We rent assembly equipment to small factories and want our own four-axis SCARA robot arm for assembly, transfer and packing. Units change site every few months, get knocked about, and are often run by people new to them.

1. Reach 800 mm, payload 20 kg, vertical stroke 400 mm. It must press a part home with 250 N at full reach.
2. It works on both sides of its stand: it swings at least 120° each way from straight ahead, reaches in to 250 mm from the shoulder's axis, and turns the tool 270° each way. It must not hit itself in any combination of these.
3. With light tools it moves at 8 m/s or more in the plane and 1.1 m/s vertically. Full loads may move more slowly. It returns to a position within 0.05 mm.
4. Our stands take four M10 bolts on a 160 mm square. The foot stays within 220 x 220 mm, nothing rises more than 900 mm above the stand's top, and the tool end reaches 100 mm below it.
5. Mass no more than 60 kg, for the lift on our vans.
6. Our grippers have clamp hubs bored 20 mm and 35 mm long. At the arm they need two 4 mm and two 6 mm air tubes and 20 signal wires.
7. With the drives off, the load stays up. One person can then free the tool at the arm.
8. After transport and storage without power, it starts without a referencing run.
9. Cables and tubes to the arm wear out first in rental. A fitter must be able to change them as one set with hand tools, without opening a driven joint.
10. Dry indoor halls, IP20. Drives and emergency stop are in our separate 220 V cabinet.
11. 600 units a year, at a middle price.

**Design reasoning**

**What the load asks of each joint**

The 20 kg at 800 mm puts 20 × 9.81 × 0.8 = 157 N m on the shoulder. With the arms' own weight I estimate 265 N m. Pressing down with 250 N pushes the arm up, which relieves this. The worst steady tilt comes when the vertical drive pulls up on something at its rated 480 N: 480 × 0.8 = 384 N m, about 490 N m with the arms. I size the shoulder's bearing for that. The drive's 1,400 N peak would give 1,120 N m, so the controller must hold a jammed tool to the rated force.

**Layout**

| Choice | Taken | Rejected | Why |
|---|---|---|---|
| Links | 475 + 325 mm | 400 + 400 mm | The payload's inertia at the elbow is 20 × 0.325² = 2.1 kg m², against 3.2 |
| Shoulder and elbow gears | strain wave | planetary, 1 arcmin play | 1 arcmin is 0.23 mm at 800 mm; the target is 0.05 |
| Lift and tool turn | one screw-spline shaft with two rotary nuts | screw beside a splined shaft | The second needs a guided carriage with 400 mm of travel at the arm's end |
| Cables | outside arch on a gooseneck | through hollow joints | The shoulder motor stands on its axis, and a change of cables would open the joint |

**Folding past the gooseneck**

The elbow turns ±156° and the shoulder ±137°. Fully folded, the shaft stands √(475² + 325² + 2 × 475 × 325 × cos 156°) = 222 mm from the shoulder's axis. The outer arm's nose, R64 at the critical height, then comes to 158 mm.

The gooseneck must stand inside that, yet behind the inner arm's side. Its upright is therefore flat and wide: 20 mm deep, 70 mm wide, with its lid 145 mm behind the axis. The lid's corner lies √(145² + 35²) = 149 mm out, which leaves 8.6 mm to the nose. The inner arm clears the upright by 7.6 mm at 137°. The elbow's hard stop comes only 0.5° past the range, because more overrun would use up the gap.

**Four axes: need against supply**

| Axis | Need | Supply |
|---|---|---|
| J1 | tilt 490 N m; 406°/s × 80 / 6 = 5,413 rpm | bearing 560 N m; reducer 7,000 rpm in oil |
| J2 | about 110 N m with 20 kg, elbow square, J1 at 300°/s; tilt 480 × 0.325 = 156 N m plus the arm; 658 × 51 / 6 = 5,593 rpm | 127 N m peak; bearing 258 N m; 5,600 rpm |
| J3 | 250 N pressing; 20.7 kg held, 203 N | 480 N rated, 1,400 N peak |
| J4 | belts at 49 N m peak: 26 and 34 N per mm of width | 40 N per mm |

A complete J1 reducer unit of this size is 138 mm across, wider than the 130 mm arm. I use a component set, 110 mm across, under a crossed roller bearing of its own.

J4 needs 13.3:1. In one stage an 18-tooth pulley would drive 240 teeth, 382 mm across, in an arm 158 mm wide. Two belts do it: 18 to 72 teeth, then 18 to 60. J3 has one belt, 30 to 44 teeth. Turning the spline nut alone would make the shaft climb, so the controller turns J3's nut with it.

Held weight puts 203 × 0.020 / 2π = 0.65 N m on the screw nut. The motor's 1.5 N m brake holds 1.5 × 44 / 30 = 2.2 N m there.

**A 20 mm shaft, 400 mm of stroke**

The grippers fix the shaft at 20 mm. It is 530 mm long with a 20 mm lead, and the two clamped collars are its end stops. They stand 474 mm apart, so both nuts and their buffers must fit in 73 mm after 0.5 mm of overrun at each end. The nuts are made to order, and one dips into the other.

Fully lowered, the shaft hangs 452 mm below the spline nut's balls. At 4 m/s² with 20 kg, 80 N bends it 80 × 452³ / (3 × 206,000 × 5,968) = 2.0 mm, and more with the shaft's grooves counted or if the load's centre hangs below the shaft's end, so the controller limits sideways acceleration there and the work waits for it to settle.

**Pieces and processes at 600 a year**

| Piece | Material | Process | Asks of the shape |
|---|---|---|---|
| Pedestal | cast iron | sand cast, milled | one core, open at the back; its mass doesn't slow the arm |
| Inner arm | 6061-T6 | extruded, milled | constant 130 x 56 section, two voids |
| Outer frame, gooseneck | A356 | gravity die cast, milled | draft, stock on seats |
| Cover | PC-ABS | moulded | 2.8 mm wall, drafted openings |
| End caps | ABS | moulded | ribs and screw bosses drawn one way |
| J1 plate, J1 housing, clamp ring, pinion shaft | C45 | turned, drilled or milled | round seats |
| J2 adapter, nose, idler housing, spacer, pulleys | 6061-T6 | turned, most also milled or drilled | J4's pulley comes from toothed bar |
| Nut bracket | 6061-T6 | milled | seat and dowel holes in one set-up |
| Idler and motor plates | S235 | laser, bent | slots and tension tabs |
| J1 stop block | S235 | laser, drilled | flat plate |
| Lids, panels, bracket and leg | DC01 | laser, some bent | 1 or 2 mm sheet |
| Stop collars | stainless 303 | turned, slit | one shape for both ends |
| Battery and brake boards | FR4 | etched, placed | holes for standoffs |

Milled from solid, the outer frame would start as a 451 x 158 x 66 mm block of 12.7 kg. As a casting it gets a 7 mm floor, rails and crossed ribs.

Servos, reducers, bearings, screw-spline unit, belts, small pulleys, seals and connectors are bought.

**Cables as a spare part**

Fourteen lines run from the pedestal up the gooseneck, through a 30 mm conduit with a swivel at each end, to a bracket under the cover. They fill 46% of the conduit's bore. Nine plug into a junction plate in the pedestal, the tubes push into unions, and the earth lead has lugs. The bracket's top carries four air couplings and 15- and 9-pole sockets.

A cell on the rear panel keeps the absolute encoders' count.

**Assembly and service**

1. Lower the J1 motor on its plate into the pedestal, then add reducer, housing and bearing.
2. Screw the inner arm on from above and fill the oil.
3. Close the J2 reducer into the frame, and screw its output on from below.
4. Fit spline nut, idler group, nut bracket, shaft, wrist motors and collars.
5. Fit cable bracket and cover, then gooseneck and rear panel.

To change the cables, the fitter takes off the rear panel and the gooseneck's lid, unplugs the bundle and draws it out, then lifts the cover over its free end, unplugs the motors and unscrews the bracket, which is changed with the set because neither its D-sub sockets nor the plugs at their cables' other ends pass the sockets' cut-outs. The plugs are 15 mm across and the fittings' bore is 26 mm, so they pass one at a time, with the tubes and the earth lead put in last. Beside the ninth plug the gap is up to 26 − 15 = 11 mm wide, and eight cables of 5.5 mm or less fill at most 8 × 5.5² / (26² − 15²) = 54% of it. Unplugging cuts the J2, J3 and J4 encoders off from the cell, so these axes' zeros must then be set again.

**Check against the brief**

| Need | Verdict |
|---|---|
| 1. Reach, stroke | met: 800 and 400 mm |
| 1. 20 kg, 250 N | met by the drives' ratings; the made-to-order nuts have no catalogue rating, to be tested |
| 2. Swing, reach in, tool turn | met for the arm itself: ±137°, 222 mm, ±360°; least gap to the gooseneck 7.6 mm. Behind the base the lowered shaft's collar passes about 50 mm from the connectors, so the controller bars a zone there, set for the cabinet's plugs and each gripper |
| 3. Plane speed | 7.09 × 0.8 + 11.48 × 0.325 = 9.4 m/s, within the reducers' limits; the motors then turn at 5,413 and 5,593 rpm, to be confirmed with their maker |
| 3. Vertical speed | 1.3 m/s turns the motor at 5,720 rpm and the screw nut at 3,900; both to be confirmed with their makers |
| 3. Return within 0.05 mm | to be tested |
| 4. Bolts, foot, height, depth | met: 160 mm square; 194 x 188; 815; 139 mm below |
| 5. Mass | met: 53.5 kg |
| 6. Gripper | met: 40 mm of free shaft, four tubes, 24 wires |
| 7. Holding, freeing | holding met; freeing missed: the button needs the cabinet's 24 V, and with 20 kg on the tool one person must prop the load first. Before release, the cabinet must get a battery that feeds the button when the mains is off |
| 8. No referencing | provided for; storage time to be tested |
| 9. Cable set | met: the plugs pass the fittings one at a time; three axes also need their zeros set again |
| 10. IP20, 220 V | ring gaps at the shaft are 10 mm or less; to be tested with the probe. All four motors are 220 V types |
| 11. Price | not costed; quotes and assembly hours have to be added up before release |
| Moves and knocks | not shown: neither shoulder nor elbow has a brake or a transport lock, so locks must be added, and knocks tested |

Weak spots, of which I accept the second and the fifth; the first and the third must be put right before any robot is released, and the model still lacks the first's monitor and J3 encoder, the third's interlock, the transport locks and the cabinet's battery for the release button:

- The J1 and J2 stops won't catch a run at full speed. Both motors have safety-rated encoders, because a fault in an ordinary one could mislead a monitor unnoticed. A safety-rated monitor in the cabinet, fed by them, must brake either joint early enough that it meets its buffer no faster than the buffer can stop; that speed has to be worked out and tested, and costs pace near the ends. J3's stops fall short too: 0.5 × 20.7 × 1.3² = 17.5 J over the 2.5 mm that a buffer stands proud is 7,000 N on average, without the share of the turning nut and motor. Its motor needs a safety-rated encoder and the same monitor, neither of which is in the model yet.
- J2's reducer has almost no speed in hand.
- The release button frees lift and turn together, so someone must hold the load. It must be made to work only while the switched-off drives short the J3 and J4 motors' windings, so that the load sinks slowly instead of dropping or spinning down through the screw nut. The windings drag on the way up too, so how fast 20 kg sinks, and whether one person can still lift it, has to be tested.
- J1's oil is changed only with the reducer opened. The reducer's maker must say how often that falls due, and a drain be added if it is within the robot's life.
- The J1 bearing and both nuts are special orders, so a rental fleet must stock them.
- I estimate that 300 N sideways at the lowered tool twists the frame enough to move it 1.3 mm; to be tested.

design.py (build123d, millimetres) builds the pieces and their assembly, and ends with product, the parts list, where each made piece names the folder of its shop programs. Its other words: bodies: what moves as one, the first standing still; joins: how the copies of a body hold; joints: a tree, each at 0 in the pose drawn; stops: copies that meet at the end of a range; couples: gears, screws, belts and cables; cables: drawn only; order: each copy with the way it comes from, and how far; show: about six seconds of the product at work; stands: false if it is held, hung or bolted down; mounted: what a wall, door or bench holds; slack: loose by nature, but captive; yearly: how many are made in a year; spec: the ratings, loads, sizes and flows of such a product; drives: what moves each axis; tools: tool points with their payload; unit: two parts of one bought reducer or screw. Part 1 of 5:

FILE: design.py
"""Four-axis SCARA robot: 800 mm reach, 20 kg payload, 400 mm stroke."""
import math
from collections import namedtuple
from functools import cache

from build123d import *


# ---------------------------------------------------------------- axes
INNER_LINK, OUTER_LINK = 475, 325
REACH = INNER_LINK + OUTER_LINK
J1_RANGE, J2_RANGE, J4_RANGE = 137, 156, 360
J2_STOP_ANGLE = J2_RANGE + 0.5  # the lug's pads meet the buffer here
STROKE, STROKE_UP = 400, 67  # at the top the lower collar's underside, and the tool's hub, stay 3 under the nose
FIT, PRESS, LEAD_IN = 0.04, 0.012, 0.5  # play of a pilot, off its shaft; an m5 bearing seat; chamfer on pilots and seats
DRAFT, ALLOY_STOCK, IRON_STOCK = 2, 1.2, 4  # castings

# ---------------------------------------------------------------- screws; those of the drives, stops and collars are set with threadlocker
Thread = namedtuple("Thread", "pitch clear head key sink")  # clearance hole, ISO 4762 head and key, counterbore
METRIC = {3: Thread(0.5, 3.4, 5.5, 2.5, 6.5), 4: Thread(0.7, 4.5, 7, 3, 8), 5: Thread(0.8, 5.5, 8.5, 4, 10), 6: Thread(1, 6.6, 10, 5, 11),
          8: Thread(1.25, 9, 13, 6, 15), 10: Thread(1.5, 11, 16, 8, 18), 32: Thread(1.5, 32.4, None, None, None)}
BUTTON_HEAD = {3: (5.7, 1.65, 2), 4: (7.6, 2.2, 2.5), 5: (9.5, 2.75, 3)}  # ISO 7380: across, high, key
WASHER = {5: (5.3, 10, 1), 6: (6.4, 12, 1.6)}  # ISO 7089
SUNK_HEAD = 9  # ISO 10642 M4
HEX_FLATS, NUT_H, THIN_NUT_H, HEX_HEAD_H = {3: 5.5, 4: 7}, {3: 2.4, 4: 3.2}, 2, 2.8  # ISO 4032; ISO 4035 and ISO 4017 M4
LOCK_WASHER = (4.1, 7.6, 0.9)  # DIN 127 B, M4, pressed flat
SAFETY_WASHER = {3: (3.2, 5.5, 0.45), 4: (4.3, 7, 0.5)}  # serrated and dished, pressed flat; one lies under the head of each screw that clamps only a sheet
CLINCH = {3: (4.2, 6.3, 1.5), 4: (5.4, 7.9, 2)}  # self-clinching nuts: hole, across, high
STANDOFF_HOLE, STANDOFF_L, INSERT_D, INSERT_L = 4.2, 6, 5, 6

# ---------------------------------------------------------------- pedestal
FOOT_FRONT, FOOT_HALF, FOOT_T, FOOT_R = 66, 94, 14.5, 16
FOOT_BOLT_X, FOOT_PITCH, FOOT_SEAT_Z, FOOT_SEAT = -32, 160, 13, (12, 11)  # four M10 on a square; how far each recess reaches inward
FOOT_DOWELS, SEAT_RUN_R = [(-80, -80), (22, 80)], 8
BACK_X, DECK_Z = -128, 256
COLUMN_R_LOW, COLUMN_R_TOP, COLUMN_FLARE, COLUMN_EDGE = 65, 61.3, 5, 10
COLLAR_R, COLLAR_Z, COLLAR_RUN_Z = 64, 232, 208
ROOM_R, ROOM_HALF, FLOOR_Z, CEILING_Z, ROOM_EDGE = 53.5, 46, 14, 226, 5
MOTOR_WAY, MOTOR_WAY_R, PLATE_SEAT_D, PLATE_SEAT_Z, PLATE_PITCH = 82, 11, 110.2, 233, 99  # the J1 motor goes down through a milled opening in the ledge
LEDGE_X, LEDGE_Z, CORED_WAY = -62, 211, 75
WALL_BOSS, EARTH_AT, EARTH_FACE_W = 16, (-114, -38, 125), 12  # the earth screw's boss has a bare, milled face
JUNCTION_X, JUNCTION_Z, JUNCTION_SIZE, JUNCTION_PITCH, JUNCTION_SCREW_Y = -30, 66, (88, 62), (22, 21), 37.5  # the plate that the harness plugs into
BACK_SCREW_Y, NECK_SCREW_Z, PANEL_SCREW_Z = 54.5, (244, 150), (133, 9)
LIFT_SCREW = (-108, 50)  # two M8 close the holes for the lifting eyes
RATING_PLATE = ((-92, -41), (24, 54))

# ---------------------------------------------------------------- J1 and J2 drives
Servo = namedtuple("Servo", "square corner pilot bolts screw flange stator brake encoder cap shaft reach key key_at plugs")
J1_SERVO = Servo(80, 104, 70, 90, 6, 8, 92, 0, 24, 50, 19, 35, 6, 24, (-30, 15, -92))  # 80 mm flange, 1 kW
J2_SERVO = J1_SERVO._replace(stator=73, plugs=(-30, 15, -73))  # 750 W
WRIST_SERVO = Servo(60, 80, 50, 70, 4, 7, 62, 30, 22, 44, 14, 30, 5, 18, (-39, 8, -40))  # 60 mm flange, 400 W, with brake
PILOT_H, END_SCREW, MOTOR_KEY_L, KEY_DEEP = 3, 6, 20, {5: (3, 2.3), 6: (3.5, 2.8)}  # DIN 6885: in the shaft, in the hub
SOCKET_D, SOCKET_L, PLUG_D, PLUG_L = 12, 9, 15, 24  # M12 x 1 round connectors
# race: the roller circle's radius and height, and half a roller's diagonal; wave_z: where the wave generator's bearing begins
Reducer = namedtuple("Reducer", "ratio flange cup cup_l wave_z length bolts screw out_bolts out_n out_d spigot ring out_ring race")
PAIRS, TWELVE = [90 * k + a for k in range(4) for a in (-15, 15)], range(0, 360, 30)
J1_REDUCER = Reducer(80, 110, 80, 44, 4, 65, 100, 5, 68, 12, 6, 36, 82, 44, (46, 52, 5.7))  # size 32 cup-type component set, under a bearing of its own
J2_REDUCER = Reducer(50, 110, 64, 35, 23, 49, 102, 4, 77, 16, 4, 85, 70, 66, (42.5, 11, 4.5))  # size 25 hat-type unit
CUP_WALL, CUP_BOSS, CUP_BORE, CUP_BOLTS, OIL_WAY = 1.2, (54, 5), 26, 40, 12
OIL_PLUG, OIL_PLUG_PITCH, OIL_PLUG_L = 8, 1, 8  # DIN 906: its tapered thread wedges and seals in the tapped hole
CLAMP_RING_D, CLAMP_RING_BORE, CLAMP_RING_T, CLAMP_RING_PILOT = 64, 16, 4, (CUP_BORE - 0.2, 2)  # its pilot: across, high
ROLLER_RING_D, ROLLER_RING_Z, ROLLER_RING_LIP, ROLLER_PILOT, ROLLER_BOLTS = 120, (39, 60), 4, 88, 112  # J1's outer ring
SPLINE_PILOT, BRIM_T, BRIM_PILOT, HAT_RING_Z, HAT_SPLINE_Z = 80.6, 4, 67, 18, 21
SPLINE_W, SPIGOT_H, WAVE_W, HUB_D, HUB_FROM, HUB_WEB = 20, 2.5, 11, 32, -5, 5
ADAPTER_T, HEAD_NOTCH, HUB_ROOM, SEAL_D, SEAL_W, SEAL_SEAT, SEAL_STOP = 20, (10, 5), 40, 32, 7, (3.5, 11), (26, 2.5)
CORD, GROOVE_W, GROOVE_DEEP = 1.5, 2, 1.15  # O-rings, ISO 3601 face grooves
RING_D, RING_TOP_Z, RING_SEAM = 124, 270, 0.3
# The zeros: a mark on the J1 ring and one on the arm; a pin through the inner arm into the outer frame; a mark under the nose, which the shaft's flat faces
ZERO_MARK, ZERO_MARK_H, ARM_MARK, ZERO_PIN, ZERO_PIN_X, NOSE_MARK = (3, 1), 8, (63, 6), (6, 8), 62, (1.5, 0.5)
RING_LINE, RING_LINE_Z = 0.7, 260  # a fine groove round the ring
BLOCK_R, BLOCK_ANGLE, BLOCK_H, BLOCK_SCREW_ANGLE = (64, 84), 35, 15, 22
Buffer = namedtuple("Buffer", "d h screw at")
J1_BUFFER, J2_BUFFER = Buffer(18, 17, 8, 78), Buffer(17, 12.5, 6, 80)
BUFFER_SLEEVE = 1.5  # the polyurethane round each buffer's steel bush; it is all that a stop can give

# ---------------------------------------------------------------- inner arm
ARM_Z, ARM_H, ARM_HALF, ARM_CROWN, ARM_EDGE, ARM_OVER = 275, 56, 65, 2, 4, 70
ARM_WALL, ARM_WEB, ARM_SEAT, ARM_VOID_R = 14, 10, 13, 5
SHOULDER_BORE, ELBOW_SINK, ELBOW_BORE = 121.5, 3, 88
ELBOW_LID_D, ELBOW_LID_SINK, ELBOW_LID_PITCH = 109, 4, 99
LID, LID_R, LID_T, LID_PITCH = 110, 8, 1, 92
CAP_RIM, CAP_CROWN, CAP_WALL, CAP_SEAT, CAP_SCREW = 4.5, 16, 2.5, 3, (58, 23)
CAP_RIB, CAP_RIB_PITCH = 1.4, 28

# ---------------------------------------------------------------- gooseneck, rear panel and conduit
NECK_BACK, NECK_DEEP, NECK_HALF, NECK_FRONT_HALF = -163, 32, 24, 16
SLOPE_FOOT_Z, NECK_KNEE_R, NECK_SLOPE, THROAT_R = 384, 59, 35, 45
# The upright is set forward, wide and flat, so that the folded outer arm passes behind it and the inner arm before it
UPRIGHT_BACK, UPRIGHT_DEEP, UPRIGHT_HALF, JOG_Z, JOG_FRONT_Z, JOG_R = -144, 20, 35, (270, 292), 256, (3, 1.5)
HEAD_X, HEAD_Z, HEAD_R, HEAD_EDGE, CREASE_Z = (-21, 33), (441, 489), 24, 2.5, 432
BOX_HALF, BOX_Z, BOX_ROOT_R = 30, (174, 212, 268), 2.5
CHANNEL_DEEP, CHANNEL_HALF, HEAD_WALL, HEAD_TOP_T, PORT_HALF, PORT_Z = 27, (16, 13.5), 6, 8, 22, (183, 246)
FLAT_CHANNEL_DEEP, FLAT_CHANNEL_HALF = 16, 21.5  # in the upright
FLANGE_T, FLANGE_HALF, FLANGE_Z = 5.5, 61, (142, 254)
NECK_LID_T, NECK_LID_ENDS = 1, (178, 481)
NECK_LID_SCREWS = [(26, 185), (26, 220), (25, 335), (19.5, 420), (19.5, 470)]  # y, z
PANEL_T, PANEL_Z = 2, (2, 141)
PANEL_AIR, PANEL_DSUB, PANEL_ROUND, PANEL_MAINS = [(26, z) for z in (120, 100, 80, 60)], (-22, 99), (-20, 65), (21, 33)
PANEL_EARTH = (1, 70)
RECEPTACLE, RECEPTACLE_T, RECEPTACLE_PITCH, RECEPTACLE_D, RECEPTACLE_L = 36, 2.5, 28, 24, (18, 12)
DSub = namedtuple("DSub", "flange pitch shell")  # IEC 60807
DSUB_15, DSUB_9, DSUB_W, DSUB_SHELL_W, DSUB_REAR = DSub(39.2, 33.3, 26), DSub(30.8, 25, 18), 12.6, 9, 9
JACK_M, JACK_PITCH, JACK_L, JACK_STUD, JACK_AF, JACK_DEPTH = 3, 0.5, 5, 6, 5.5, 3.5  # two posts hold each D-sub and take its plug's screws
JACK_HOLE = JACK_M + 0.2
Panel = namedtuple("Panel", "thread pitch head high rear nut nut_h")  # what goes through a panel and is held by a nut
AIR_UNION, ROUND_SOCKET = Panel(12, 1, 14, 10, 18, 14, 3), Panel(20, 1, 24, 10, 10, 23, 3)
LAMP, BUTTON = Panel(12, 1, 14, 5, 20, 14, 3), Panel(12, 0.75, 14, 1.8, 18, 14, 3)
COUPLER = Panel(SOCKET_D, 1, 14, 3 + SOCKET_L, 10, 14, 3)  # M12 sockets in the junction plate
FITTING = Panel(32, 1.5, 41.5, 35.5, 8, 36, 4)  # conduit fitting, M32 x 1.5
FITTING_HEX, FITTING_HEX_H, FITTING_BORE, FITTING_WINDOW = 41.5, 11, 26, (9, 8, 26, 57)  # window: wide, high, height of its middle, angle
SWIVEL_NECK, SWIVEL_FLUTE, SWIVEL_FLUTES = (38.5, 2.5), (2.2, 0.5, 17), (24, 38, 52, 66)  # flutes: wide, deep, long; their angles from each window
SWIVEL_JOURNAL, SWIVEL_PLAY = (33, 20), 0.2
CONDUIT_D, GRIP_Z, GRIP_SQUEEZE = 30, (2, 14), 0.8  # the conduit is a smooth hose, 30 x 26; the bundle fills 46% of it
# The bundle in the conduit: each cable's diameter, and its radius and angle from the middle
BUNDLE = {"J2 power": (5, 9, -19), "J2 encoder": (4.5, 9, 15), "J3 power": (5, 9, 120), "J3 encoder": (4.5, 9, 47), "J4 power": (5, 9, -55), "J4 encoder": (4.5, 9, -121),
          "user 15": (5.5, 9, 83), "user 9": (4.5, 9, -89), "brakes": (3.5, 3.2, -45), "earth": (2.5, 3.2, 45),
          "air 1": (4, 3.2, 135), "air 2": (6, 9, 159), "air 3": (6, 9, -159), "air 4": (4, 3.2, -135)}
# In the gooseneck's upright it lies flat: x and y from the channel's middle
FLAT_BUNDLE = {"J2 power": (4.5, -5), "J2 encoder": (5, 3.5), "J3 power": (-4.5, 11.5), "J3 encoder": (4.5, 8.5), "J4 power": (4, -10.5), "J4 encoder": (-5, -12),
               "user 15": (1, 12.5), "user 9": (0, -13.5), "brakes": (0, -3.5), "earth": (1.5, 5.5), "air 1": (0, 2), "air 2": (-4, 5.5), "air 3": (-4, -6.5), "air 4": (-3, -1)}
CONDUIT = [(3, 580, 86), (21, 658, 68), (64, 726, 48), (129, 776, 26), (235, 800, 0), (332, 778, -26), (399, 729, -46), (444, 660, -67)]  # x, z, heading
AIR_TUBES = [BUNDLE[f"air {k + 1}"][0] for k in range(len(PANEL_AIR))]
BOARD_T, BOARD_HOLE, BOARD_R = 1.6, 3.2, 2
BATTERY_BOARD, BATTERY_PITCH, BATTERY_AT = (62, 34), (52, 26), (1, 109)  # on the rear panel, so that the cell comes out with it
HOLDER_HOLE, HOLDER_HOLE_AT = 2.64, (23.24, -6)  # the pegs of a holder for one AA cell

# ---------------------------------------------------------------- outer arm; x from the elbow
FRAME_Z, SEAM_Z, FRAME_EDGE = 346, 396, 9
NOSE_R, SIDE_R, CORNER, CORNER_R, TAIL_R = 65, 1445, (-13, 27), 45, 200
FRAME_WALL, LIP_H, LIP_PLAY, RIB_T, RIB_TOP_Z, POST_D, POST_DRAFT, ROOT_R = 5, 3, 0.3, 5, 372, 12, 1.5, 2
FRAME_FLOOR, RAIL, RAIL_TOP_Z = 7, [(45, 65), (160, 65), (285, 57)], 382  # the inner face of a rail along each wall, against twist
ELBOW_BOSS_R, ELBOW_BOSS_Z, LUG_END, LUG_HALF, LUG_Z = 53.5, 333, 98, 20, 334
STOP_PAD_L, STOP_PAD_TOP_Z = 16, FRAME_Z - 1  # a milled pad on each flank of the lug meets the J2 buffer, just past the range
ELBOW_RIM_R, ELBOW_BRIDGE, ELBOW_PILOT_H, ELBOW_WAY, ELBOW_ROOM = 59.5, 38, 4, 88, 111
J2_TURN = 15  # the J2 drive stands turned, so that its screws lie clear of the bracket's posts and to both sides of the tail's tip
TAIL_RELIEF_D, TAIL_RELIEF_Z, LIP_NOTCH = 15, 381, 12  # room in the tail's wall for the chuck that drills and taps the two rear holes
NOSE_Z, NOSE_STEP_Z, NOSE_TOP_Z, NOSE_D, NOSE_STEP_D, NOSE_FLARE = 304, 328, 337, 44, 72, 8
COLLAR_WAY, NOSE_RECESS, NOSE_PITCH = 39, 5, 63.4
COVER_WALL, COVER_DRAFT, COVER_STEP, COVER_EDGE = 2.8, 2.8, 1.8, 9
COLUMN_AT, COLUMN_D, INSERT_HOLE = (56, 45), 10, 11  # the cover's two front screws: radius and angle from the shaft
COLUMN_SINK = FRAME_EDGE  # their heads bear above the frame's rounded edge, in its full wall
# The roof, row by row: x, crown height, fall at ROOF_HALF from the middle, fullness, hollow behind the boss.
ROOF_HALF = 60
ROOF = [(-75, 529, 8, 2.6, 0), (-40, 542, 8, 2.6, 0), (-5, 549.5, 7, 2.6, 0), (30, 552.5, 6, 2.6, 0), (70, 552, 5.5, 2.8, 0), (110, 546.5, 6, 3, 0),
        (150, 537, 7, 3, 0), (190, 524, 9, 3.2, 0), (230, 508, 11, 3.4, 0), (262, 493, 15, 3.6, 1), (290, 479.5, 23, 3.6, 7), (315, 467.5, 36, 3.4, 7),
        (338, 456.5, 47, 3, 3), (357, 446, 56, 2.7, 0), (372, 431, 60, 2.4, 0), (384, 412, 62, 2.2, 0), (396, 384, 62, 2.2, 0)]
CREASE = [(-70, 504), (10, 504), (70, 501), (118, 492), (146, 481), (168, 469), (190, 455), (225, 440), (280, 426), (335, 416), (400, 412)]
BOSS_R, BOSS_TOP_Z, BOSS_BLEND, BOSS_HOLE = 24.3, 496.5, 4, 40
DESK_AT, DESK_TILT = (-11.5, 0, 537.5), 5  # the bracket's top, under the conduit fitting
WELL_X, WELL_HALF, WELL_R, WELL_LEDGE, WELL_DRAFT = (-27, 75), 46, (22, 8), 3, 8  # the recess in the cover, from the fitting
EARS, EAR_D, EAR_HOLE = [(-17, 31), (66, 38)], 13, 8
EAR_SLEEVE, EAR_SLEEVE_HEAD = (4.5, 7), (10, 0.8)  # a steel sleeve in each ear takes the screw's force: bore and outside; its head, across and thick
DESK_LAMP, DESK_BUTTON, DESK_DSUB = (5, 33), (5, -33), [(36, 20), (36, -22)]
DESK_AIR = [(56, y) for y in (25.5, 8.5, -8.5, -25.5)]
BRACKET_T, LEG_HALF, LEG_X, BRACKET_FEET, BRACKET_HALF = 2, 51, (-8, 34), [(1, 62), (25, 62)], 69
LAP_Z, LAP_SCREWS = (511, 527), [(2, 519), (24, 519)]  # the left leg is screwed to a flange of the top
BRAKE_BOARD, BRAKE_PITCH, BRAKE_AT, LEG_EARTH = (40, 50), (28, 40), (13, 493), (13, 486)

# ---------------------------------------------------------------- J3 and J4 drives
BELT_PITCH, BELT_BACK, BELT_LAND, BELT_TOOTH = 5, 1.17, 0.57, (1.49, 2.06, 0.43)  # HTD 5M; a tooth's radius, height and root radius
GROOVE, PULLEY_FLANGE = (1.7, 2.16, 0.55), (1.8, 1)  # HTD 5M groove: radius, depth and tip radius; the flanks open toward the tips
# At the joints' peaks the belts pull with 141, 257 and 1,026 N, with 14, 6.8 and 7.2 teeth in mesh; they are ordered for BELT_PULL N a mm of width.
Stage = namedtuple("Stage", "length width small big z")
J3_STAGE, J4_FIRST, J4_SECOND, BELT_PULL = Stage(635, 9, 30, 44, 408), Stage(475, 10, 18, 72, 389.5), Stage(425, 30, 18, 60, 356), 40
J3_MOTOR_Y, J4_MOTOR_Y, IDLER_Y, BELT_PLAY, PLATE_OVER_BELT = 31, -33, 11, 0.5, 2.5
MOTOR_PLATE_T, MOTOR_SLOTS, SLOT_TRAVEL, EAR_W = 4, [(-37, 20), (-37, -20)], 6, 18
J3_FRONT_SLOT, J4_FRONT_SLOT = (41, 8), (45, 12)  # each plate's front post stands inside its belt's loop; J3's also passes the first J4 belt
Tab = namedtuple("Tab", "t back high drop")  # for a tension screw: thickness, how far behind its post, height, the screw's place under the plate
MOTOR_TAB, IDLER_TAB, TAB_W, TENSION_L = Tab(MOTOR_PLATE_T, 19, 19, 9), Tab(5, 19, 22, 11), 16, 20
MOTOR_PULLEY = (4.5, 28)  # from the motor's face: flange, end of the hub
MOTOR_FLANGE_MOST = WRIST_SERVO.pilot - 0.6  # the pulley goes in with its motor, through the plate's hole
IDLER_PLATE_Z, IDLER_PLATE_T, IDLER_POSTS, IDLER_EDGE, IDLER_NOTCH = 401.5, IDLER_TAB.t, [(165, 61), (268, 58)], 8.5, (172, 46)
BEARING_BORE, BEARING_D, BEARING_W, BEARING_RING, BEARING_SPAN = 15, 35, 11, 21.4, 40  # 6202, clearance C3
BEARING_SLIP, BEARING_FLOAT = 0.015, 0.2  # the outer rings slide in H7 seats, and have this end play between them
HOUSING_D, HOUSING_FLANGE, HOUSING_FLANGE_T, HOUSING_PITCH, HOUSING_STEP = 42, 64, 4, 53, 31
PINION_Z, WHEEL_Z, WHEEL_H, IDLER_KEY, PINION_HEAD, PINION_END = 354.5, 388, 12, (5, 36), (19, 2), 3
WHEEL_BORE, WHEEL_WEB, WHEEL_RIM, HUB_OD, SPACER_D = 14.97, 6, 100, 24, 20  # the wheel is pressed on, 0.04 tight
CIRCLIP_GROOVE = (14.3, 1.1)  # DIN 471, 15 x 1
RING_BODY, RING_FLANGE, RING_FLANGE_T, RING_BOLTS, NUT_D, NUT_SLEEVE = 56, 72, 6, 64, 44, 34  # the nuts' support bearings
# The collars stand 474 apart, which leaves 74 for both nuts and buffers: the nuts are made to order, shorter than stock ones, and one dips into the other.
SPLINE_RING_Z, SPLINE_SEAT_Z, SPLINE_BALLS, NUT_GAP, SPLINE_POCKET, SCREW_POCKET = 332.5, 352, 38, 1, 36, 38
NUT_HEAD, NUT_HEAD_H, NUT_HEAD_BOLTS, NUT_PILOT_H = 54, 13, 47, 2  # the head that carries a pulley; its height above the flange's underside
Z_BUFFER, Z_BUFFER_PROUD, Z_BUFFER_GRIP = (30, 37.6, 7), 2.5, 0.9  # its spigot, across, high; the ring's bore is smaller by the grip
J4_PULLEY_RIM, J4_WEB_T, J3_PULLEY_HUB = 82, 4, 58
NUT_BRACKET_Z, NUT_BRACKET_FLOOR, NUT_BRACKET_T, NUT_BRACKET_HUB, NUT_BRACKET_R = 370.5, 10, 6, 80, 41
NUT_PADS, PAD_EDGE, NUT_DOWEL = [(290, 56), (333, 56)], 4.5, (4, 12)  # behind and before the shaft

# ---------------------------------------------------------------- screw-spline shaft
SHAFT_D, SHAFT_BORE, SHAFT_L, SHAFT_Z, LEAD = 20, 14, 530, 194, 20
HELIX_FROM = 87
TOOL_END, TOOL_FLAT = 40, (8, 8, 0.7)
BALL_R, BALL_DEEP, SPLINE_R, SPLINE_ANGLES = 1.7, 1.2, 1.2, (45, 135, 225, 315)
COLLAR_D, COLLAR_T, COLLAR_SLIT, COLLAR_SCREW_X, COLLAR_GRIP, COLLAR_TURN = 36.5, 8, 1.2, 13.7, 5, -20
SNAP_WIRE, SNAP_UNDER, SNAP_GAP, SNAP_ROOM = 2, 2.8, 3, 22.2  # DIN 7993 A 20, shut in by the upper collar, which it keeps on the shaft
OVERRUN = 0.5  # from the end of the stroke to the buffer


# ================================================================ helpers
UP, DOWN, FORE, AFT, LEFT, RIGHT = (0, 0, 1), (0, 0, -1), (1, 0, 0), (-1, 0, 0), (0, 1, 0), (0, -1, 0)
DIAGONALS, SIX = (45, 135, 225, 315), range(0, 360, 60)
ON_Z = (Align.CENTER, Align.CENTER, Align.MIN)


def tan(angle):
    return math.tan(math.radians(angle))


def polar(r, angle, centre=(0, 0)):
    return centre[0] + r * math.cos(math.radians(angle)), centre[1] + r * math.sin(math.radians(angle))


def bearing_to(at, other):
    return math.degrees(math.atan2(other[1] - at[1], other[0] - at[0]))


def mirrored(points):
    """Each point with its twin on the other side of y = 0."""
    return [(p[0], side * p[1], *p[2:]) for p in points for side in (1, -1)]


def corners(width, height, centre=(0, 0)):
    return [(centre[0] + a * width / 2, centre[1] + b * height / 2) for a in (1, -1) for b in (1, -1)]


def level(points, z):
    return [(x, y, z) for x, y in points]


def circle_of(d, angles, z, centre=(0, 0)):
    return level([polar(d / 2, angle, centre) for angle in angles], z)


def rod(d, z0, z1):
    return Solid.make_cylinder(d / 2, z1 - z0, Plane.XY.offset(z0))


def turned(profile, rounds=(), chamfers=()):
    """A solid of revolution about z from (radius, z) corners; rounds: (corner, radius) pairs; chamfers: corners that get a lead-in."""
    with BuildPart() as body:
        with BuildSketch(Plane.XZ) as half:
            Polygon(*profile, align=None)
            for corner, radius in rounds:
                fillet(half.vertices().sort_by_distance((*corner, 0))[0], radius)
            for corner in chamfers:
                chamfer(half.vertices().sort_by_distance((*corner, 0))[0], LEAD_IN)
        revolve(axis=Axis.Z)
    return body.part


def seat(d, z, deep):
    """The room of a round seat with its lead-in, from z down by deep (up, if negative)."""
    s = math.copysign(1, deep)
    return turned([(0, z), (d / 2 + LEAD_IN, z), (d / 2, z - s * LEAD_IN), (d / 2, z - deep), (0, z - deep)])


def drafted(face, z0, z1, angle):
    """A face of Plane.XY, drawn from z0 to z1 and narrowing by angle."""
    body = Solid.extrude_taper(face, face.normal_at() * abs(z1 - z0), angle) if angle else Solid.extrude(face, (0, 0, z1 - z0))
    return (body if body.center().Z * (z1 - z0) > 0 else body.mirror(Plane.XY)).moved(Pos(0, 0, z0))


def outline(points, rounds=()):
    """A face of Plane.XY from its corners; rounds: (corner, radius) pairs."""
    with BuildSketch() as flat:
        Polygon(*points, align=None)
        for corner, radius in rounds:
            fillet(flat.vertices().sort_by_distance((*corner, 0))[0], radius)
    return flat.sketch.face()


def bent(line, radii, t):
    """The section of a bent sheet: one face runs along the line, the other t to its left; radii are the bends' inner ones."""
    ways = [(Vector(b) - Vector(a)).normalized() for a, b in zip(line, line[1:])]
    lefts = [Vector(-way.Y, way.X) for way in ways]
    other = [tuple(Vector(p) + (a + b) * t / (1 + a.dot(b)))[:2] for p, a, b in zip(line, lefts[:1] + lefts, lefts + lefts[-1:])]
    rounds = []
    for k, r in enumerate(radii, 1):
        left_turn = ways[k - 1].cross(ways[k]).Z > 0
        rounds += [(line[k], r + t * left_turn), (other[k], r + t * (not left_turn))]
    return outline(line + other[::-1], rounds)


# A group of like holes: their mouths, the way in, diameter, depth, how they are made, and a counterbore (across, deep) or countersink (across, None); a fine thread's pitch.
Holes = namedtuple("Holes", "at way d deep kind through sink fine", defaults=("drill", False, None, None))


def tapped(at, way, m, deep, through=False, fine=None):
    return Holes(at, way, m, deep, "tap", through, fine=fine)


def pitch_of(holes):
    return holes.fine or METRIC[holes.d].pitch


def passing(at, way, m, wall, sink=0):
    """Clearance holes for screws, counterbored so deep."""
    return Holes(at, way, METRIC[m].clear, wall, "drill", True, (METRIC[m].sink, sink) if sink else None)


def countersunk(at, way, wall):
    return Holes(at, way, METRIC[4].clear, wall, "drill", True, (SUNK_HEAD, None))


def pilot_hole(holes):
    """Diameter and depth that are drilled before a tap or reamer."""
    if holes.kind == "tap":
        pitch = pitch_of(holes)
        return round(holes.d - pitch + 0.001, 1), holes.deep + 3 * pitch
    return (round(holes.d - 0.2, 1), holes.deep + 1) if holes.kind == "ream" else (holes.d, holes.deep)


def hole_room(holes):
    r, (core, deep) = holes.d / 2, pilot_hole(holes)
    mouth = [(r, 0)]
    if holes.sink:
        wide, sunk = holes.sink[0] / 2, holes.sink[1]
        mouth = [(wide, 0), (wide, -sunk), (r, -sunk)] if sunk else [(wide, 0), (r, r - wide)]
    floor = [(0, -holes.deep)]
    if not holes.through:  # the drill's point
        floor = [(core / 2, -holes.deep), (core / 2, -deep)] * (deep > holes.deep) + [(0, -deep - core / 2 * tan(20))]
    return turned([(0, 0), *mouth, (r, -holes.deep), *floor])


def mouths(holes, lift=0):
    """A place on each hole, z out of it, where a screw's head bears."""
    way = Vector(holes.way)
    return [Location(Plane(Vector(at) + way * ((holes.sink and holes.sink[1] or 0) - lift), z_dir=-way)) for at in holes.at]


def drill(*groups):
    """Cuts groups of holes into the part that is being built."""
    for holes in groups:
        room = hole_room(holes)
        add([room.moved(place) for place in mouths(holes._replace(sink=None))], mode=Mode.SUBTRACT)


def thread(male, d, pitch, start, end):
    return {"male": male, "d": d, "pitch": pitch, "from": list(start), "to": list(end)}


def threads(holes):
    return [thread(False, holes.d, pitch_of(holes), at, Vector(at) + Vector(holes.way) * holes.deep) for at in holes.at]


def pitch_r(teeth):
    return teeth * BELT_PITCH / (2 * math.pi)


def centres(stage):
    """Distance between the pulleys that a belt of this length gives."""
    r, big, span = pitch_r(stage.small), pitch_r(stage.big), stage.length / 2
    for _ in range(8):
        lean = math.asin((big - r) / span)
        span += (stage.length - 2 * span * math.cos(lean) - math.pi * (big + r) - 2 * lean * (big - r)) / 2
    return span


def behind(at, stage, y):
    """The small pulley's place, behind the big one and at this y."""
    return at[0] - math.sqrt(centres(stage) ** 2 - (y - at[1]) ** 2), y


# ================================================================ places that follow from the sizes
QUILL_AT = (OUTER_LINK, 0)
J3_MOTOR_AT, IDLER_AT = behind(QUILL_AT, J3_STAGE, J3_MOTOR_Y), behind(QUILL_AT, J4_SECOND, IDLER_Y)
J4_MOTOR_AT = behind(IDLER_AT, J4_FIRST, J4_MOTOR_Y)
J3_PLATE_Z, J4_PLATE_Z = [stage.z + stage.width + PLATE_OVER_BELT for stage in (J3_STAGE, J4_FIRST)]
DESK = Location(DESK_AT, (0, -DESK_TILT, 0))
ELBOW_FACE_Z = ARM_Z + ARM_H - ELBOW_SINK
J2_FACE_Z = ELBOW_FACE_Z + J2_REDUCER.length
ELBOW_SEAT_Z = J2_FACE_Z - HAT_RING_Z
LIP_Z, TUB_Z = SEAM_Z + LIP_H, FRAME_Z + FRAME_FLOOR
SCREW_RING_Z = NUT_BRACKET_Z + NUT_BRACKET_FLOOR
COLLAR_Z_LOW, COLLAR_Z_TOP = SHAFT_Z + TOOL_END, SHAFT_Z + SHAFT_L - COLLAR_T
SPLINE_END_Z = COLLAR_Z_LOW + COLLAR_T + STROKE_UP + OVERRUN + Z_BUFFER_PROUD
SCREW_END_Z = COLLAR_Z_TOP - (STROKE - STROKE_UP) - OVERRUN - Z_BUFFER_PROUD
FLANGE_BACK = BACK_X - FLANGE_T
COVER_COLUMNS = mirrored([polar(*COLUMN_AT, QUILL_AT)])


# ================================================================ pedestal
FOOT_BOLTS = corners(FOOT_PITCH, FOOT_PITCH, (FOOT_BOLT_X, 0))
BLOCK_SCREWS = [polar(sum(BLOCK_R) / 2, 180 + side * BLOCK_SCREW_ANGLE) for side in (1, -1)]
NECK_SCREWS = [(y, z) for z in NECK_SCREW_Z for y in (BACK_SCREW_Y, -BACK_SCREW_Y)]
PANEL_SCREWS = [(y, z) for z in PANEL_SCREW_Z for y in (BACK_SCREW_Y, -BACK_SCREW_Y)]
FOOT_HOLES = [passing(level(FOOT_BOLTS, 0), UP, 10, FOOT_T + 2), Holes(level(FOOT_DOWELS, 0), UP, 8, FOOT_T + 2, "ream", True)]
PLATE_TAPS = tapped(circle_of(PLATE_PITCH, PAIRS, PLATE_SEAT_Z), DOWN, 6, 13.5)
BLOCK_TAPS, LIFT_TAPS = tapped(level(BLOCK_SCREWS, DECK_Z), DOWN, 8, 16), tapped(level(mirrored([LIFT_SCREW]), DECK_Z), DOWN, 8, 16)
BACK_TAPS = [tapped([(BACK_X, *at) for at in NECK_SCREWS], FORE, 5, 14), tapped([(BACK_X, *at) for at in PANEL_SCREWS], FORE, 4, 10)]
EARTH_TAP, JUNCTION_TAPS = tapped([EARTH_AT], FORE, 4, 9), tapped(mirrored([(JUNCTION_X, JUNCTION_SCREW_Y, JUNCTION_Z)]), FORE, 4, 9.5)
RIVET_HOLES = Holes([(x, -COLUMN_R_LOW, z) for x in RATING_PLATE[0] for z in RATING_PLATE[1]], LEFT, 2.5, 6)


@cache
def pedestal_outside():
    """The pedestal as cast, parted on y = 0, with stock under the foot, on the deck and on the back."""
    top, back, front = DECK_Z + IRON_STOCK, BACK_X - IRON_STOCK, FOOT_FRONT - FOOT_HALF * tan(1)
    foot = outline([(back, -FOOT_HALF), (front, -FOOT_HALF), (FOOT_FRONT, 0), (front, FOOT_HALF), (back, FOOT_HALF)], [(at, FOOT_R) for at in mirrored([(front, FOOT_HALF)])])
    root, edge = (COLUMN_R_LOW, FOOT_T), (COLUMN_R_TOP, top)
    wall = outline([(0, 0), (COLUMN_R_LOW + 10, 0), (COLUMN_R_LOW + 10, FOOT_T), root, edge, (0, top)], [(root, COLUMN_FLARE), (edge, COLUMN_EDGE)])
    side = (Plane.XZ * wall).rotate(Axis.Z, -90)
    with BuildPart() as pedestal:
        revolve(side, Axis.Z, 180)
        extrude([side, side.rotate(Axis.Z, 180)], -back, dir=AFT)
        with BuildSketch(Plane.YZ):
            Polygon((-FOOT_HALF, -IRON_STOCK), (FOOT_HALF, -IRON_STOCK), (FOOT_HALF, FOOT_T), (0, FOOT_T + FOOT_HALF * tan(1)), (-FOOT_HALF, FOOT_T), align=None)
        extrude(amount=-back, both=True)
        add(drafted(foot, -IRON_STOCK, top, 0), mode=Mode.INTERSECT)
        add(turned([(0, COLLAR_RUN_Z), (COLUMN_R_TOP, COLLAR_RUN_Z), (COLLAR_R, COLLAR_Z), (COLLAR_R, top), (0, top)], [((COLLAR_R, COLLAR_Z), 60)]))
    return pedestal.part


def pedestal_room(beyond):
    """The cored room for the J1 motor and the harness, running so far beyond the back and the deck."""
    with BuildPart() as behind_ledge:
        with Locations((LEDGE_X, 0, CEILING_Z)):
            Box(LEDGE_X + beyond - BACK_X, 2 * ROOM_HALF, CEILING_Z - LEDGE_Z + 3 * ROOM_EDGE, align=(Align.MAX, Align.CENTER, Align.MAX))
        fillet(behind_ledge.edges().filter_by(lambda e: e.center().X > BACK_X - beyond + 1 and e.center().Z > LEDGE_Z - ROOM_EDGE), ROOM_EDGE)
    with BuildPart() as bosses:
        with Locations((EARTH_AT[0] - 2, EARTH_AT[1] - 7.5, EARTH_AT[2]), *mirrored([(JUNCTION_X, ROOM_HALF - 1, JUNCTION_Z)])):
            Box(WALL_BOSS + 2, WALL_BOSS + 10, WALL_BOSS, align=(Align.MIN, Align.CENTER, Align.CENTER))
        fillet(bosses.edges().filter_by(Axis.X), 3)
    with BuildPart() as room:
        with BuildSketch(Plane.XY.offset(FLOOR_Z)) as plan:
            Circle(ROOM_R)
            Rectangle(beyond - BACK_X, 2 * ROOM_HALF, align=(Align.MAX, Align.CENTER))
            fillet(plan.vertices().filter_by(lambda v: -ROOM_R < v.X < 0 and abs(v.Y) > 1), 30)
        extrude(amount=LEDGE_Z - FLOOR_Z)
        rims = room.faces().filter_by(Plane.XY).edges()
        fillet(rims.filter_by(lambda e: e.center().X > BACK_X), ROOM_EDGE)
        add(behind_ledge.part)
        with BuildSketch(Plane.XY.offset(LEDGE_Z - 2 * ROOM_EDGE)):
            RectangleRounded(CORED_WAY, CORED_WAY, MOTOR_WAY_R)
        extrude(amount=DECK_Z + beyond - LEDGE_Z + 2 * ROOM_EDGE)
        add(bosses.part, mode=Mode.SUBTRACT)
        fillet(room.edges(Select.NEW), ROOT_R)
    return room.part


def motor_way():
    with BuildSketch() as way:
        RectangleRounded(MOTOR_WAY, MOTOR_WAY, MOTOR_WAY_R)
    return way.face()


def make_pedestal():
    with BuildPart() as pedestal:
        add(pedestal_outside())
        add(pedestal_room(10), mode=Mode.SUBTRACT)
        with Locations((BACK_X, 0, 0)):  # foot, back and deck are faced
            Box(400, 400, DECK_Z, align=(Align.MIN, Align.CENTER, Align.MIN), mode=Mode.INTERSECT)
        add(seat(PLATE_SEAT_D, DECK_Z, DECK_Z - PLATE_SEAT_Z), mode=Mode.SUBTRACT)
        add(drafted(motor_way(), LEDGE_Z - 1, DECK_Z, 0), mode=Mode.SUBTRACT)
        with Locations(EARTH_AT):
            Box(3, EARTH_FACE_W, 2 * WALL_BOSS, align=(Align.MAX, Align.CENTER, Align.CENTER), mode=Mode.SUBTRACT)
        for x, y in FOOT_BOLTS:  # a recess for each bolt's head
            out = math.copysign(1, x - FOOT_BOLT_X)
            with BuildSketch(Plane.XZ.offset(math.copysign(FOOT_SEAT[1], y) - y)):
                with Locations((x + out * (20 - FOOT_SEAT[0]), FOOT_SEAT_Z + SEAT_RUN_R)):
                    SlotCenterToCenter(40, 2 * SEAT_RUN_R)
            extrude(amount=30, dir=(0, math.copysign(1, y), 0), mode=Mode.SUBTRACT)
        drill(*FOOT_HOLES, PLATE_TAPS, BLOCK_TAPS, LIFT_TAPS, *BACK_TAPS, RIVET_HOLES, EARTH_TAP, JUNCTION_TAPS)
    return pedestal.part


# ================================================================ J1 and J2 drives; z = 0 is the motor's face, its shaft points up
def motor_taps(servo, deep, z=0, way=UP, through=False):
    return tapped(circle_of(servo.bolts, DIAGONALS, z), way, servo.screw, deep, through)


def ring_groove(bore, z, way=-1):
    """The room of an O-ring's groove in the face at z."""
    inner = bore / 2 - (GROOVE_W - CORD) / 2
    return turned([(inner, z), (inner + GROOVE_W, z), (inner + GROOVE_W, z + way * GROOVE_DEEP), (inner, z + way * GROOVE_DEEP)])

def adapter_bore():
    """From the motor up: pilot, lip seal with its shoulder, and room for the wave generator's hub."""
    pilot, seal = SEAL_SEAT
    stop, r = seal + SEAL_STOP[1], J1_SERVO.pilot / 2
    return turned([(0, 0), (r + LEAD_IN, 0), (r, LEAD_IN), (r, pilot), (SEAL_D / 2 + LEAD_IN, pilot), (SEAL_D / 2, pilot + LEAD_IN), (SEAL_D / 2, seal), (SEAL_STOP[0] / 2, seal),
                   (SEAL_STOP[0] / 2, stop), (HUB_ROOM / 2, stop), (HUB_ROOM / 2, ADAPTER_T + 5), (0, ADAPTER_T + 5)])


PLATE_BOLTS = passing(circle_of(PLATE_PITCH, PAIRS, ADAPTER_T), DOWN, 6, ADAPTER_T, 6.5)
REDUCER_TAPS = tapped(circle_of(J1_REDUCER.bolts, TWELVE, ADAPTER_T), DOWN, J1_REDUCER.screw, 10.5)
ADAPTER_BOLTS = passing(circle_of(J2_REDUCER.bolts, TWELVE, HEAD_NOTCH[1]), UP, J2_REDUCER.screw, ADAPTER_T - HEAD_NOTCH[1])
MOTOR_TAPS, ADAPTER_TOP = motor_taps(J1_SERVO, 13.5), ADAPTER_T + SPIGOT_H - 0.5


def plate_blank(unit, pilot):
    """A motor's plate: its pilot centres the reducer, and an O-ring seals it."""
    rim, spigot = unit.flange / 2, (pilot - FIT) / 2
    with BuildPart() as plate:
        add(turned([(0, 0), (rim, 0), (rim, ADAPTER_T), (spigot, ADAPTER_T), (spigot, ADAPTER_TOP), (0, ADAPTER_TOP)], chamfers=[(rim, 0), (spigot, ADAPTER_TOP)]))
        add([adapter_bore(), ring_groove(unit.ring, ADAPTER_T)], mode=Mode.SUBTRACT)
    return plate.part


def make_j1_plate():
    """Carries the J1 motor below and the circular spline above."""
    with BuildPart() as plate:
        add(plate_blank(J1_REDUCER, SPLINE_PILOT))
        drill(PLATE_BOLTS, REDUCER_TAPS, MOTOR_TAPS)
        with BuildSketch(Plane.XY.offset(ADAPTER_T)):  # the counterbores are open to the rim
            with Locations(*[Location(polar(PLATE_PITCH / 2, angle), angle) for angle in PAIRS]):
                Rectangle(HEAD_NOTCH[0], HEAD_NOTCH[0], align=(Align.MIN, Align.CENTER))
        extrude(amount=-PLATE_BOLTS.sink[1], mode=Mode.SUBTRACT)
    return plate.part


SKIRT_Z, SKIRT_TOP, SKIRT_LINE = [z - PLATE_SEAT_Z - ADAPTER_T for z in (DECK_Z + RING_SEAM, RING_TOP_Z, RING_LINE_Z)]
J1_HOUSING_BOLTS = Holes(circle_of(J1_REDUCER.bolts, TWELVE, ROLLER_RING_Z[0]), DOWN, METRIC[J1_REDUCER.screw].clear, ROLLER_RING_Z[0] - SPLINE_W, "drill", True, (9, 8))
ROLLER_TAPS = tapped(circle_of(ROLLER_BOLTS, [angle + 15 for angle in TWELVE], ROLLER_RING_Z[0]), DOWN, 4, 10.5)


def make_j1_housing():
    """Stands on the circular spline and carries the output bearing; its skirt is the ring between pedestal and arm. z = 0 is the spline's underside."""
    rim, body, top = RING_D / 2, ROLLER_RING_D / 2, ROLLER_RING_Z[0]
    with BuildPart() as housing:
        add(turned([(0, SKIRT_Z), (rim, SKIRT_Z), (rim, SKIRT_TOP), (body, SKIRT_TOP), (body, top), (0, top)], chamfers=[(rim, SKIRT_TOP), (body, top)]))
        add([seat(J1_REDUCER.flange, SKIRT_Z, SKIRT_Z - SPLINE_W), seat(ROLLER_PILOT, top, top - SPLINE_W)], mode=Mode.SUBTRACT)
        add(rod(RING_D + 1, SKIRT_LINE, SKIRT_LINE + RING_LINE) - rod(RING_D - RING_LINE, SKIRT_LINE, SKIRT_LINE + RING_LINE), mode=Mode.SUBTRACT)
        drill(J1_HOUSING_BOLTS, ROLLER_TAPS)
        with BuildSketch(Plane.XZ.offset(-rim)):  # zero mark
            with Locations((0, SKIRT_TOP)):
                SlotOverall(2 * ZERO_MARK_H, ZERO_MARK[0], rotation=90)
        extrude(amount=ZERO_MARK[1], mode=Mode.SUBTRACT)
    return housing.part


def make_j2_adapter():
    with BuildPart() as adapter:
        add(plate_blank(J2_REDUCER, BRIM_PILOT))
        with BuildSketch():  # notches for the screws' heads
            with PolarLocations((J2_REDUCER.bolts + HEAD_NOTCH[0]) / 2, len(TWELVE)):
                SlotCenterToCenter(HEAD_NOTCH[0], HEAD_NOTCH[0])
        extrude(amount=HEAD_NOTCH[1], mode=Mode.SUBTRACT)
        drill(ADAPTER_BOLTS, MOTOR_TAPS)
    return adapter.part


BLOCK_BOLTS = passing(level(BLOCK_SCREWS, BLOCK_H), DOWN, 8, BLOCK_H, 8)


def block_outline():
    with BuildSketch() as flat:
        Circle(BLOCK_R[1])
        Circle(BLOCK_R[0], mode=Mode.SUBTRACT)
        Polygon((0, 0), polar(200, 180 - BLOCK_ANGLE), polar(200, 180 + BLOCK_ANGLE), align=None, mode=Mode.INTERSECT)
        fillet(flat.vertices(), 2)
    return flat.sketch.face()


def make_stop_block():
    with BuildPart() as block:
        extrude(block_outline(), BLOCK_H, dir=UP)
        drill(BLOCK_BOLTS)
    return block.part


def buffer_bolt(buffer):
    return Holes([(0, 0, buffer.h)], DOWN, buffer.screw + 0.4, buffer.h, "drill", True, (METRIC[buffer.screw].head + 0.5, buffer.screw))


def make_buffer(buffer):
    with BuildPart() as sleeve:
        Cylinder(buffer.d / 2, buffer.h, align=ON_Z)
        chamfer(sleeve.edges().sort_by(Axis.Z)[-1], LEAD_IN)
        drill(buffer_bolt(buffer))
    return sleeve.part


def servo_section(servo, relieved=True):
    with BuildSketch() as section:
        Rectangle(servo.square, servo.square)
        Circle(servo.corner / 2, mode=Mode.INTERSECT)
        if relieved:  # room for the screws' heads and their driver
            with PolarLocations(servo.bolts / 2 + servo.screw / 2, 4, 45):
                Circle(1.5 * servo.screw, mode=Mode.SUBTRACT)
    return section.sketch.face()


def servo_bolts(servo):
    return passing(circle_of(servo.bolts, DIAGONALS, -servo.flange), UP, servo.screw, servo.flange)


def servo_sockets(servo):
    """Power on +y, encoder on -y; they point away from the shaft's end."""
    return [Location(at, (180, 0, 0)) for at in mirrored([servo.plugs])]


def make_servo_stator(servo):
    with BuildPart() as case:
        extrude(servo_section(servo, False), servo.flange, dir=DOWN)
        extrude(servo_section(servo), servo.stator, dir=DOWN)
        pilot = (servo.pilot - FIT) / 2
        add(turned([(0, 0), (pilot, 0), (pilot, PILOT_H), (0, PILOT_H)], chamfers=[(pilot, PILOT_H)]))
        if servo.brake:  # terminal box
            with Locations((servo.plugs[0], 0, servo.plugs[2])):
                Box(-2 * servo.plugs[0] - servo.square, 2 * servo.plugs[1] + PLUG_D, 14, align=(Align.CENTER, Align.CENTER, Align.MIN))
        add([(rod(SOCKET_D, 0, SOCKET_L) - rod(SOCKET_D - 3, 2, SOCKET_L)).moved(place) for place in servo_sockets(servo)])
        add([rod(servo.square / 2 + 1, 11.9 - servo.stator, -15.9), rod(servo.shaft + 0.06, -servo.stator, PILOT_H)], mode=Mode.SUBTRACT)
        drill(servo_bolts(servo))
    return case.part


def make_servo_rotor(servo):
    back = -servo.stator - servo.brake
    with BuildPart() as rotor:
        r = servo.shaft / 2
        add(turned([(0, back - 8), (r, back - 8), (r, servo.reach), (0, servo.reach)], chamfers=[(r, servo.reach)]))
        add([rod(servo.square / 2, 12 - servo.stator, -16), rod(servo.cap - 14, back - 8, back - 7)])  # magnets, code disc
        if servo.brake:
            add(rod(servo.square - 18, -servo.stator - 8, -servo.stator - 5))  # friction disc
        else:
            drill(servo_end_tap(servo))
        with BuildSketch(keyway_floor(servo.shaft, servo.key, servo.key_at)):
            SlotOverall(MOTOR_KEY_L, servo.key)
        extrude(amount=servo.key, mode=Mode.SUBTRACT)
    return rotor.part


def servo_end_tap(servo):
    return tapped([(0, 0, servo.reach)], DOWN, END_SCREW, 14)


def make_servo_brake(servo):
    with BuildPart() as brake:
        extrude(Plane.XY.offset(-servo.stator) * servo_section(servo), servo.brake, dir=DOWN)
        add([rod(servo.square - 16, -servo.stator - 8.2, -servo.stator - 4.8), rod(servo.shaft + 2, -servo.stator - servo.brake, -servo.stator)], mode=Mode.SUBTRACT)
    return brake.part


def make_servo_encoder(servo):
    top, r = -servo.stator - servo.brake, servo.cap / 2
    low = top - servo.encoder
    return turned([(0, low), (r, low), (r, top), (r - 2, top), (r - 2, top - 10), (0, top - 10)], [((r, low), 3)])


@cache
def make_plug():
    """A keyed M12 cable plug, as it stands on its socket's root."""
    r = PLUG_D / 2
    return turned([(SOCKET_D / 2, 1), (r, 1), (r, 12), (r - 1.5, 13), (r - 2.5, PLUG_L), (0, PLUG_L), (0, SOCKET_L), (SOCKET_D / 2, SOCKET_L)])


def make_key(size, length):
    """DIN 6885 A."""
    with BuildPart() as key:
        with BuildSketch():
            SlotOverall(length, size)
        extrude(amount=size)
        chamfer(key.faces().filter_by(Plane.XY).edges(), 0.3)
    return key.part


def keyway_floor(shaft, key, at):
    """The floor of a keyway on the +x side of a shaft."""
    return Plane((shaft / 2 - KEY_DEEP[key][0], 0, at), UP, FORE)


def key_place(servo):
    return Location(keyway_floor(servo.shaft, servo.key, servo.key_at))


def keyed_bore(d, key, z0, z1):
    """A hub's bore with its DIN 6885 keyway toward +x."""
    with BuildPart() as room:
        with BuildSketch(Plane.XY.offset(z0)):
            Circle(d / 2)
            Rectangle(d / 2 + KEY_DEEP[key][1], key, align=(Align.MIN, Align.CENTER))
        extrude(amount=z1 - z0)
    return room.part


def make_lip_seal():
    """DIN 3760 A; the lip faces the oil or grease at +z."""
    r, rim = J1_SERVO.shaft / 2, SEAL_D / 2
    return turned([(r + 1.5, 0), (rim - 0.4, 0), (rim, 0.7), (rim, SEAL_W - 0.7), (rim - 0.4, SEAL_W), (rim - 1.8, SEAL_W), (rim - 1.8, 2), (r + 2.2, 2), (r + 2.2, SEAL_W - 0.4),
                   (r + 1.5, SEAL_W - 0.4), (r, 5), (r + 1.4, 2)])


def make_o_ring(bore):
    with BuildPart() as ring:
        Torus((bore + CORD) / 2, CORD / 2)
    return ring.part


# The strain wave reducers; z = 0 is the face toward the motor. J1's stands in oil up to its balls, with liquid gasket on the faces above that;
# J2's is packed with grease. Teeth and rollers aren't drawn
def reducer_bolts(unit, top):
    return passing(circle_of(unit.bolts, TWELVE, top), DOWN, unit.screw, top)


def output_taps(unit):
    return tapped(circle_of(unit.out_bolts, [360 / unit.out_n * k for k in range(unit.out_n)], unit.length), DOWN, unit.out_d, 11.5)


def raceway(r, z, size):
    """The vee that a ring of rollers or balls fills between two rings."""
    return [(r, z - size), (r + size, z), (r, z + size)]


def rollers(unit, play=0.0):
    r, z, size = unit.race
    return raceway(r + play, z, size + play)


CUP_SCREWS = passing(circle_of(CUP_BOLTS, range(0, 360, 45), J1_REDUCER.cup_l - CUP_BOSS[1]), UP, 8, CUP_BOSS[1])
CLAMP_RING_BOLTS = passing(level([at[:2] for at in CUP_SCREWS.at], 0), UP, 8, CLAMP_RING_T)
CUP_TAPS = tapped(level([at[:2] for at in CUP_SCREWS.at], J1_REDUCER.cup_l), UP, 8, 13)
ROLLER_SCREWS = passing(level([at[:2] for at in ROLLER_TAPS.at], ROLLER_RING_Z[1]), DOWN, 4, ROLLER_RING_Z[1] - ROLLER_RING_Z[0])


def make_j1_circular_spline():
    unit = J1_REDUCER
    bore, rim = SPLINE_PILOT / 2, (unit.flange - FIT) / 2
    with BuildPart() as spline:
        add(turned([(bore, 0), (rim, 0), (rim, SPLINE_W), (bore, SPLINE_W)], chamfers=[(rim, 0), (rim, SPLINE_W)]))
        drill(reducer_bolts(unit, SPLINE_W))
    return spline.part


def make_j1_flexspline():
    r, top, low, boss, bore = J1_REDUCER.cup / 2, J1_REDUCER.cup_l, SPIGOT_H + 0.5, CUP_BOSS[0] / 2, CUP_BORE / 2
    with BuildPart() as cup:
        add(turned([(r - CUP_WALL, low), (r, low), (r, top - 0.5), (boss, top - 0.5), (boss, top), (bore, top), (bore, top - CUP_BOSS[1]), (boss, top - CUP_BOSS[1]),
                    (boss, top - 2), (r - CUP_WALL, top - 2)], chamfers=[(bore, top)]))
        drill(CUP_SCREWS)
    return cup.part


def make_clamp_ring():
    """Lies on the cup's boss, 3 clear of its diaphragm, under the screws' heads: it spreads their force, and gives them length to stretch."""
    bore, rim, pilot, top = CLAMP_RING_BORE / 2, CLAMP_RING_D / 2, CLAMP_RING_PILOT[0] / 2, CLAMP_RING_T + CLAMP_RING_PILOT[1]
    with BuildPart() as ring:
        add(turned([(bore, 0), (rim, 0), (rim, CLAMP_RING_T), (pilot, CLAMP_RING_T), (pilot, top), (bore, top)], chamfers=[(rim, 0), (rim, CLAMP_RING_T), (pilot, top)]))
        drill(CLAMP_RING_BOLTS)
    return ring.part


def make_j1_bearing_ring():
    """The crossed roller bearing's outer ring; its lip and pilot reach down round the cup."""
    (low, top), race = ROLLER_RING_Z, rollers(J1_REDUCER, 0.03)
    bore, pilot, rim, r, lip = J1_REDUCER.cup / 2 + 1, (ROLLER_PILOT - FIT) / 2, ROLLER_RING_D / 2, race[0][0], low + ROLLER_RING_LIP
    with BuildPart() as ring:
        add(turned([(bore, low - SPIGOT_H), (pilot, low - SPIGOT_H), (pilot, low), (rim, low), (rim, top), (r, top), *race[::-1], (r, lip), (bore, lip)],
                   chamfers=[(pilot, low - SPIGOT_H), (rim, top)]))
        drill(ROLLER_SCREWS)
    return ring.part


def make_j1_output_ring():
    """The inner ring, with a pilot and a bolt circle for the cup below and for the arm above."""
    unit = J1_REDUCER
    r, bore, pilot, spigot, low, top = unit.race[0], OIL_WAY / 2, (CUP_BORE - FIT) / 2, (unit.spigot - FIT) / 2, unit.cup_l - SPIGOT_H, unit.length + SPIGOT_H
    with BuildPart() as ring:
        add(turned([(bore, low), (pilot, low), (pilot, unit.cup_l), (r, unit.cup_l), *rollers(unit), (r, unit.length), (spigot, unit.length), (spigot, top), (bore, top)],
                   chamfers=[(pilot, low), (spigot, top)]))
        drill(output_taps(unit), CUP_TAPS)
    return ring.part


def make_j2_flexspline():
    """Its brim lies between the adapter and the bearing's outer ring."""
    unit = J2_REDUCER
    r, rim = unit.cup / 2, (unit.flange - FIT) / 2
    with BuildPart() as hat:
        add(turned([(r - CUP_WALL, 0), (rim, 0), (rim, BRIM_T), (r, BRIM_T), (r, unit.cup_l), (r - CUP_WALL, unit.cup_l)]))
        add(seat(BRIM_PILOT, 0, -SPIGOT_H), mode=Mode.SUBTRACT)
        drill(reducer_bolts(unit, BRIM_T))
    return hat.part


def make_j2_bearing_ring():
    race, rim = rollers(J2_REDUCER, 0.03), (J2_REDUCER.flange - FIT) / 2
    with BuildPart() as ring:
        add(turned([(race[0][0], BRIM_T), (rim, BRIM_T), (rim, HAT_RING_Z), (race[0][0], HAT_RING_Z), *race[::-1]], chamfers=[(rim, HAT_RING_Z)]))
        drill(reducer_bolts(J2_REDUCER, HAT_RING_Z))
    return ring.part


def make_j2_output_ring():
    bore, r, low = J2_REDUCER.cup / 2 + 1, J2_REDUCER.race[0], BRIM_T + 0.5
    return turned([(bore, low), (r, low), *rollers(J2_REDUCER), (r, HAT_SPLINE_Z), (bore, HAT_SPLINE_Z)])


def make_j2_circular_spline():
    """With the unit's output flange, whose outside is the pilot."""
    unit = J2_REDUCER
    bore, rim = unit.cup / 2 + 0.3, (unit.spigot - FIT) / 2
    with BuildPart() as spline:
        add(turned([(bore, HAT_SPLINE_Z), (rim, HAT_SPLINE_Z), (rim, unit.length), (bore, unit.length)], chamfers=[(rim, unit.length)]))
        drill(output_taps(unit))
    return spline.part


HUB_END = J1_SERVO.reach - ADAPTER_T


def make_wave_generator(unit):
    r, low, high, hub = unit.cup / 2 - CUP_WALL - 0.05, unit.wave_z, unit.wave_z + WAVE_W, HUB_D / 2
    top = max(HUB_END + HUB_WEB, high - 2)
    with BuildPart() as generator:
        add(turned([(0, HUB_FROM), (hub, HUB_FROM), (hub, low + 2), (r - 9, low + 2), (r - 9, low), (r, low), (r, high), (r - 9, high), (r - 9, high - 3), (hub, high - 3), (hub, top), (0, top)],
                   chamfers=[(r, high), (r, low)]))
        add([keyed_bore(J1_SERVO.shaft + 0.02, J1_SERVO.key, HUB_FROM, HUB_END), rod(METRIC[END_SCREW].clear, HUB_END, top),
             rod(WASHER[END_SCREW][1] + 2, HUB_END + HUB_WEB, top + 1)], mode=Mode.SUBTRACT)
    return generator.part


# ================================================================ inner arm; z = 0 is its underside, on the J1 axis
SHOULDER_FACE, ELBOW_FACE, ELBOW_AT = ARM_H - ARM_SEAT, ARM_H - ELBOW_SINK, (INNER_LINK, 0)
SHOULDER_BOLTS = passing([(x, y, ARM_H) for x, y, _ in output_taps(J1_REDUCER).at], DOWN, J1_REDUCER.out_d, ARM_SEAT, 6.5)
ELBOW_BOLTS = passing([(INNER_LINK + x, y, SHOULDER_FACE) for x, y, _ in output_taps(J2_REDUCER).at], UP, J2_REDUCER.out_d, ELBOW_FACE - SHOULDER_FACE)
LID_TAPS = tapped(level(corners(LID_PITCH, LID_PITCH), ARM_H), DOWN, 4, 8.5)
ELBOW_LID_TAPS = tapped(circle_of(ELBOW_LID_PITCH, DIAGONALS, ELBOW_LID_SINK, ELBOW_AT), UP, 4, ARM_WALL - ELBOW_LID_SINK, True)
J1_BUFFER_TAP = tapped([(J1_BUFFER.at, 0, 0)], UP, J1_BUFFER.screw, 13)
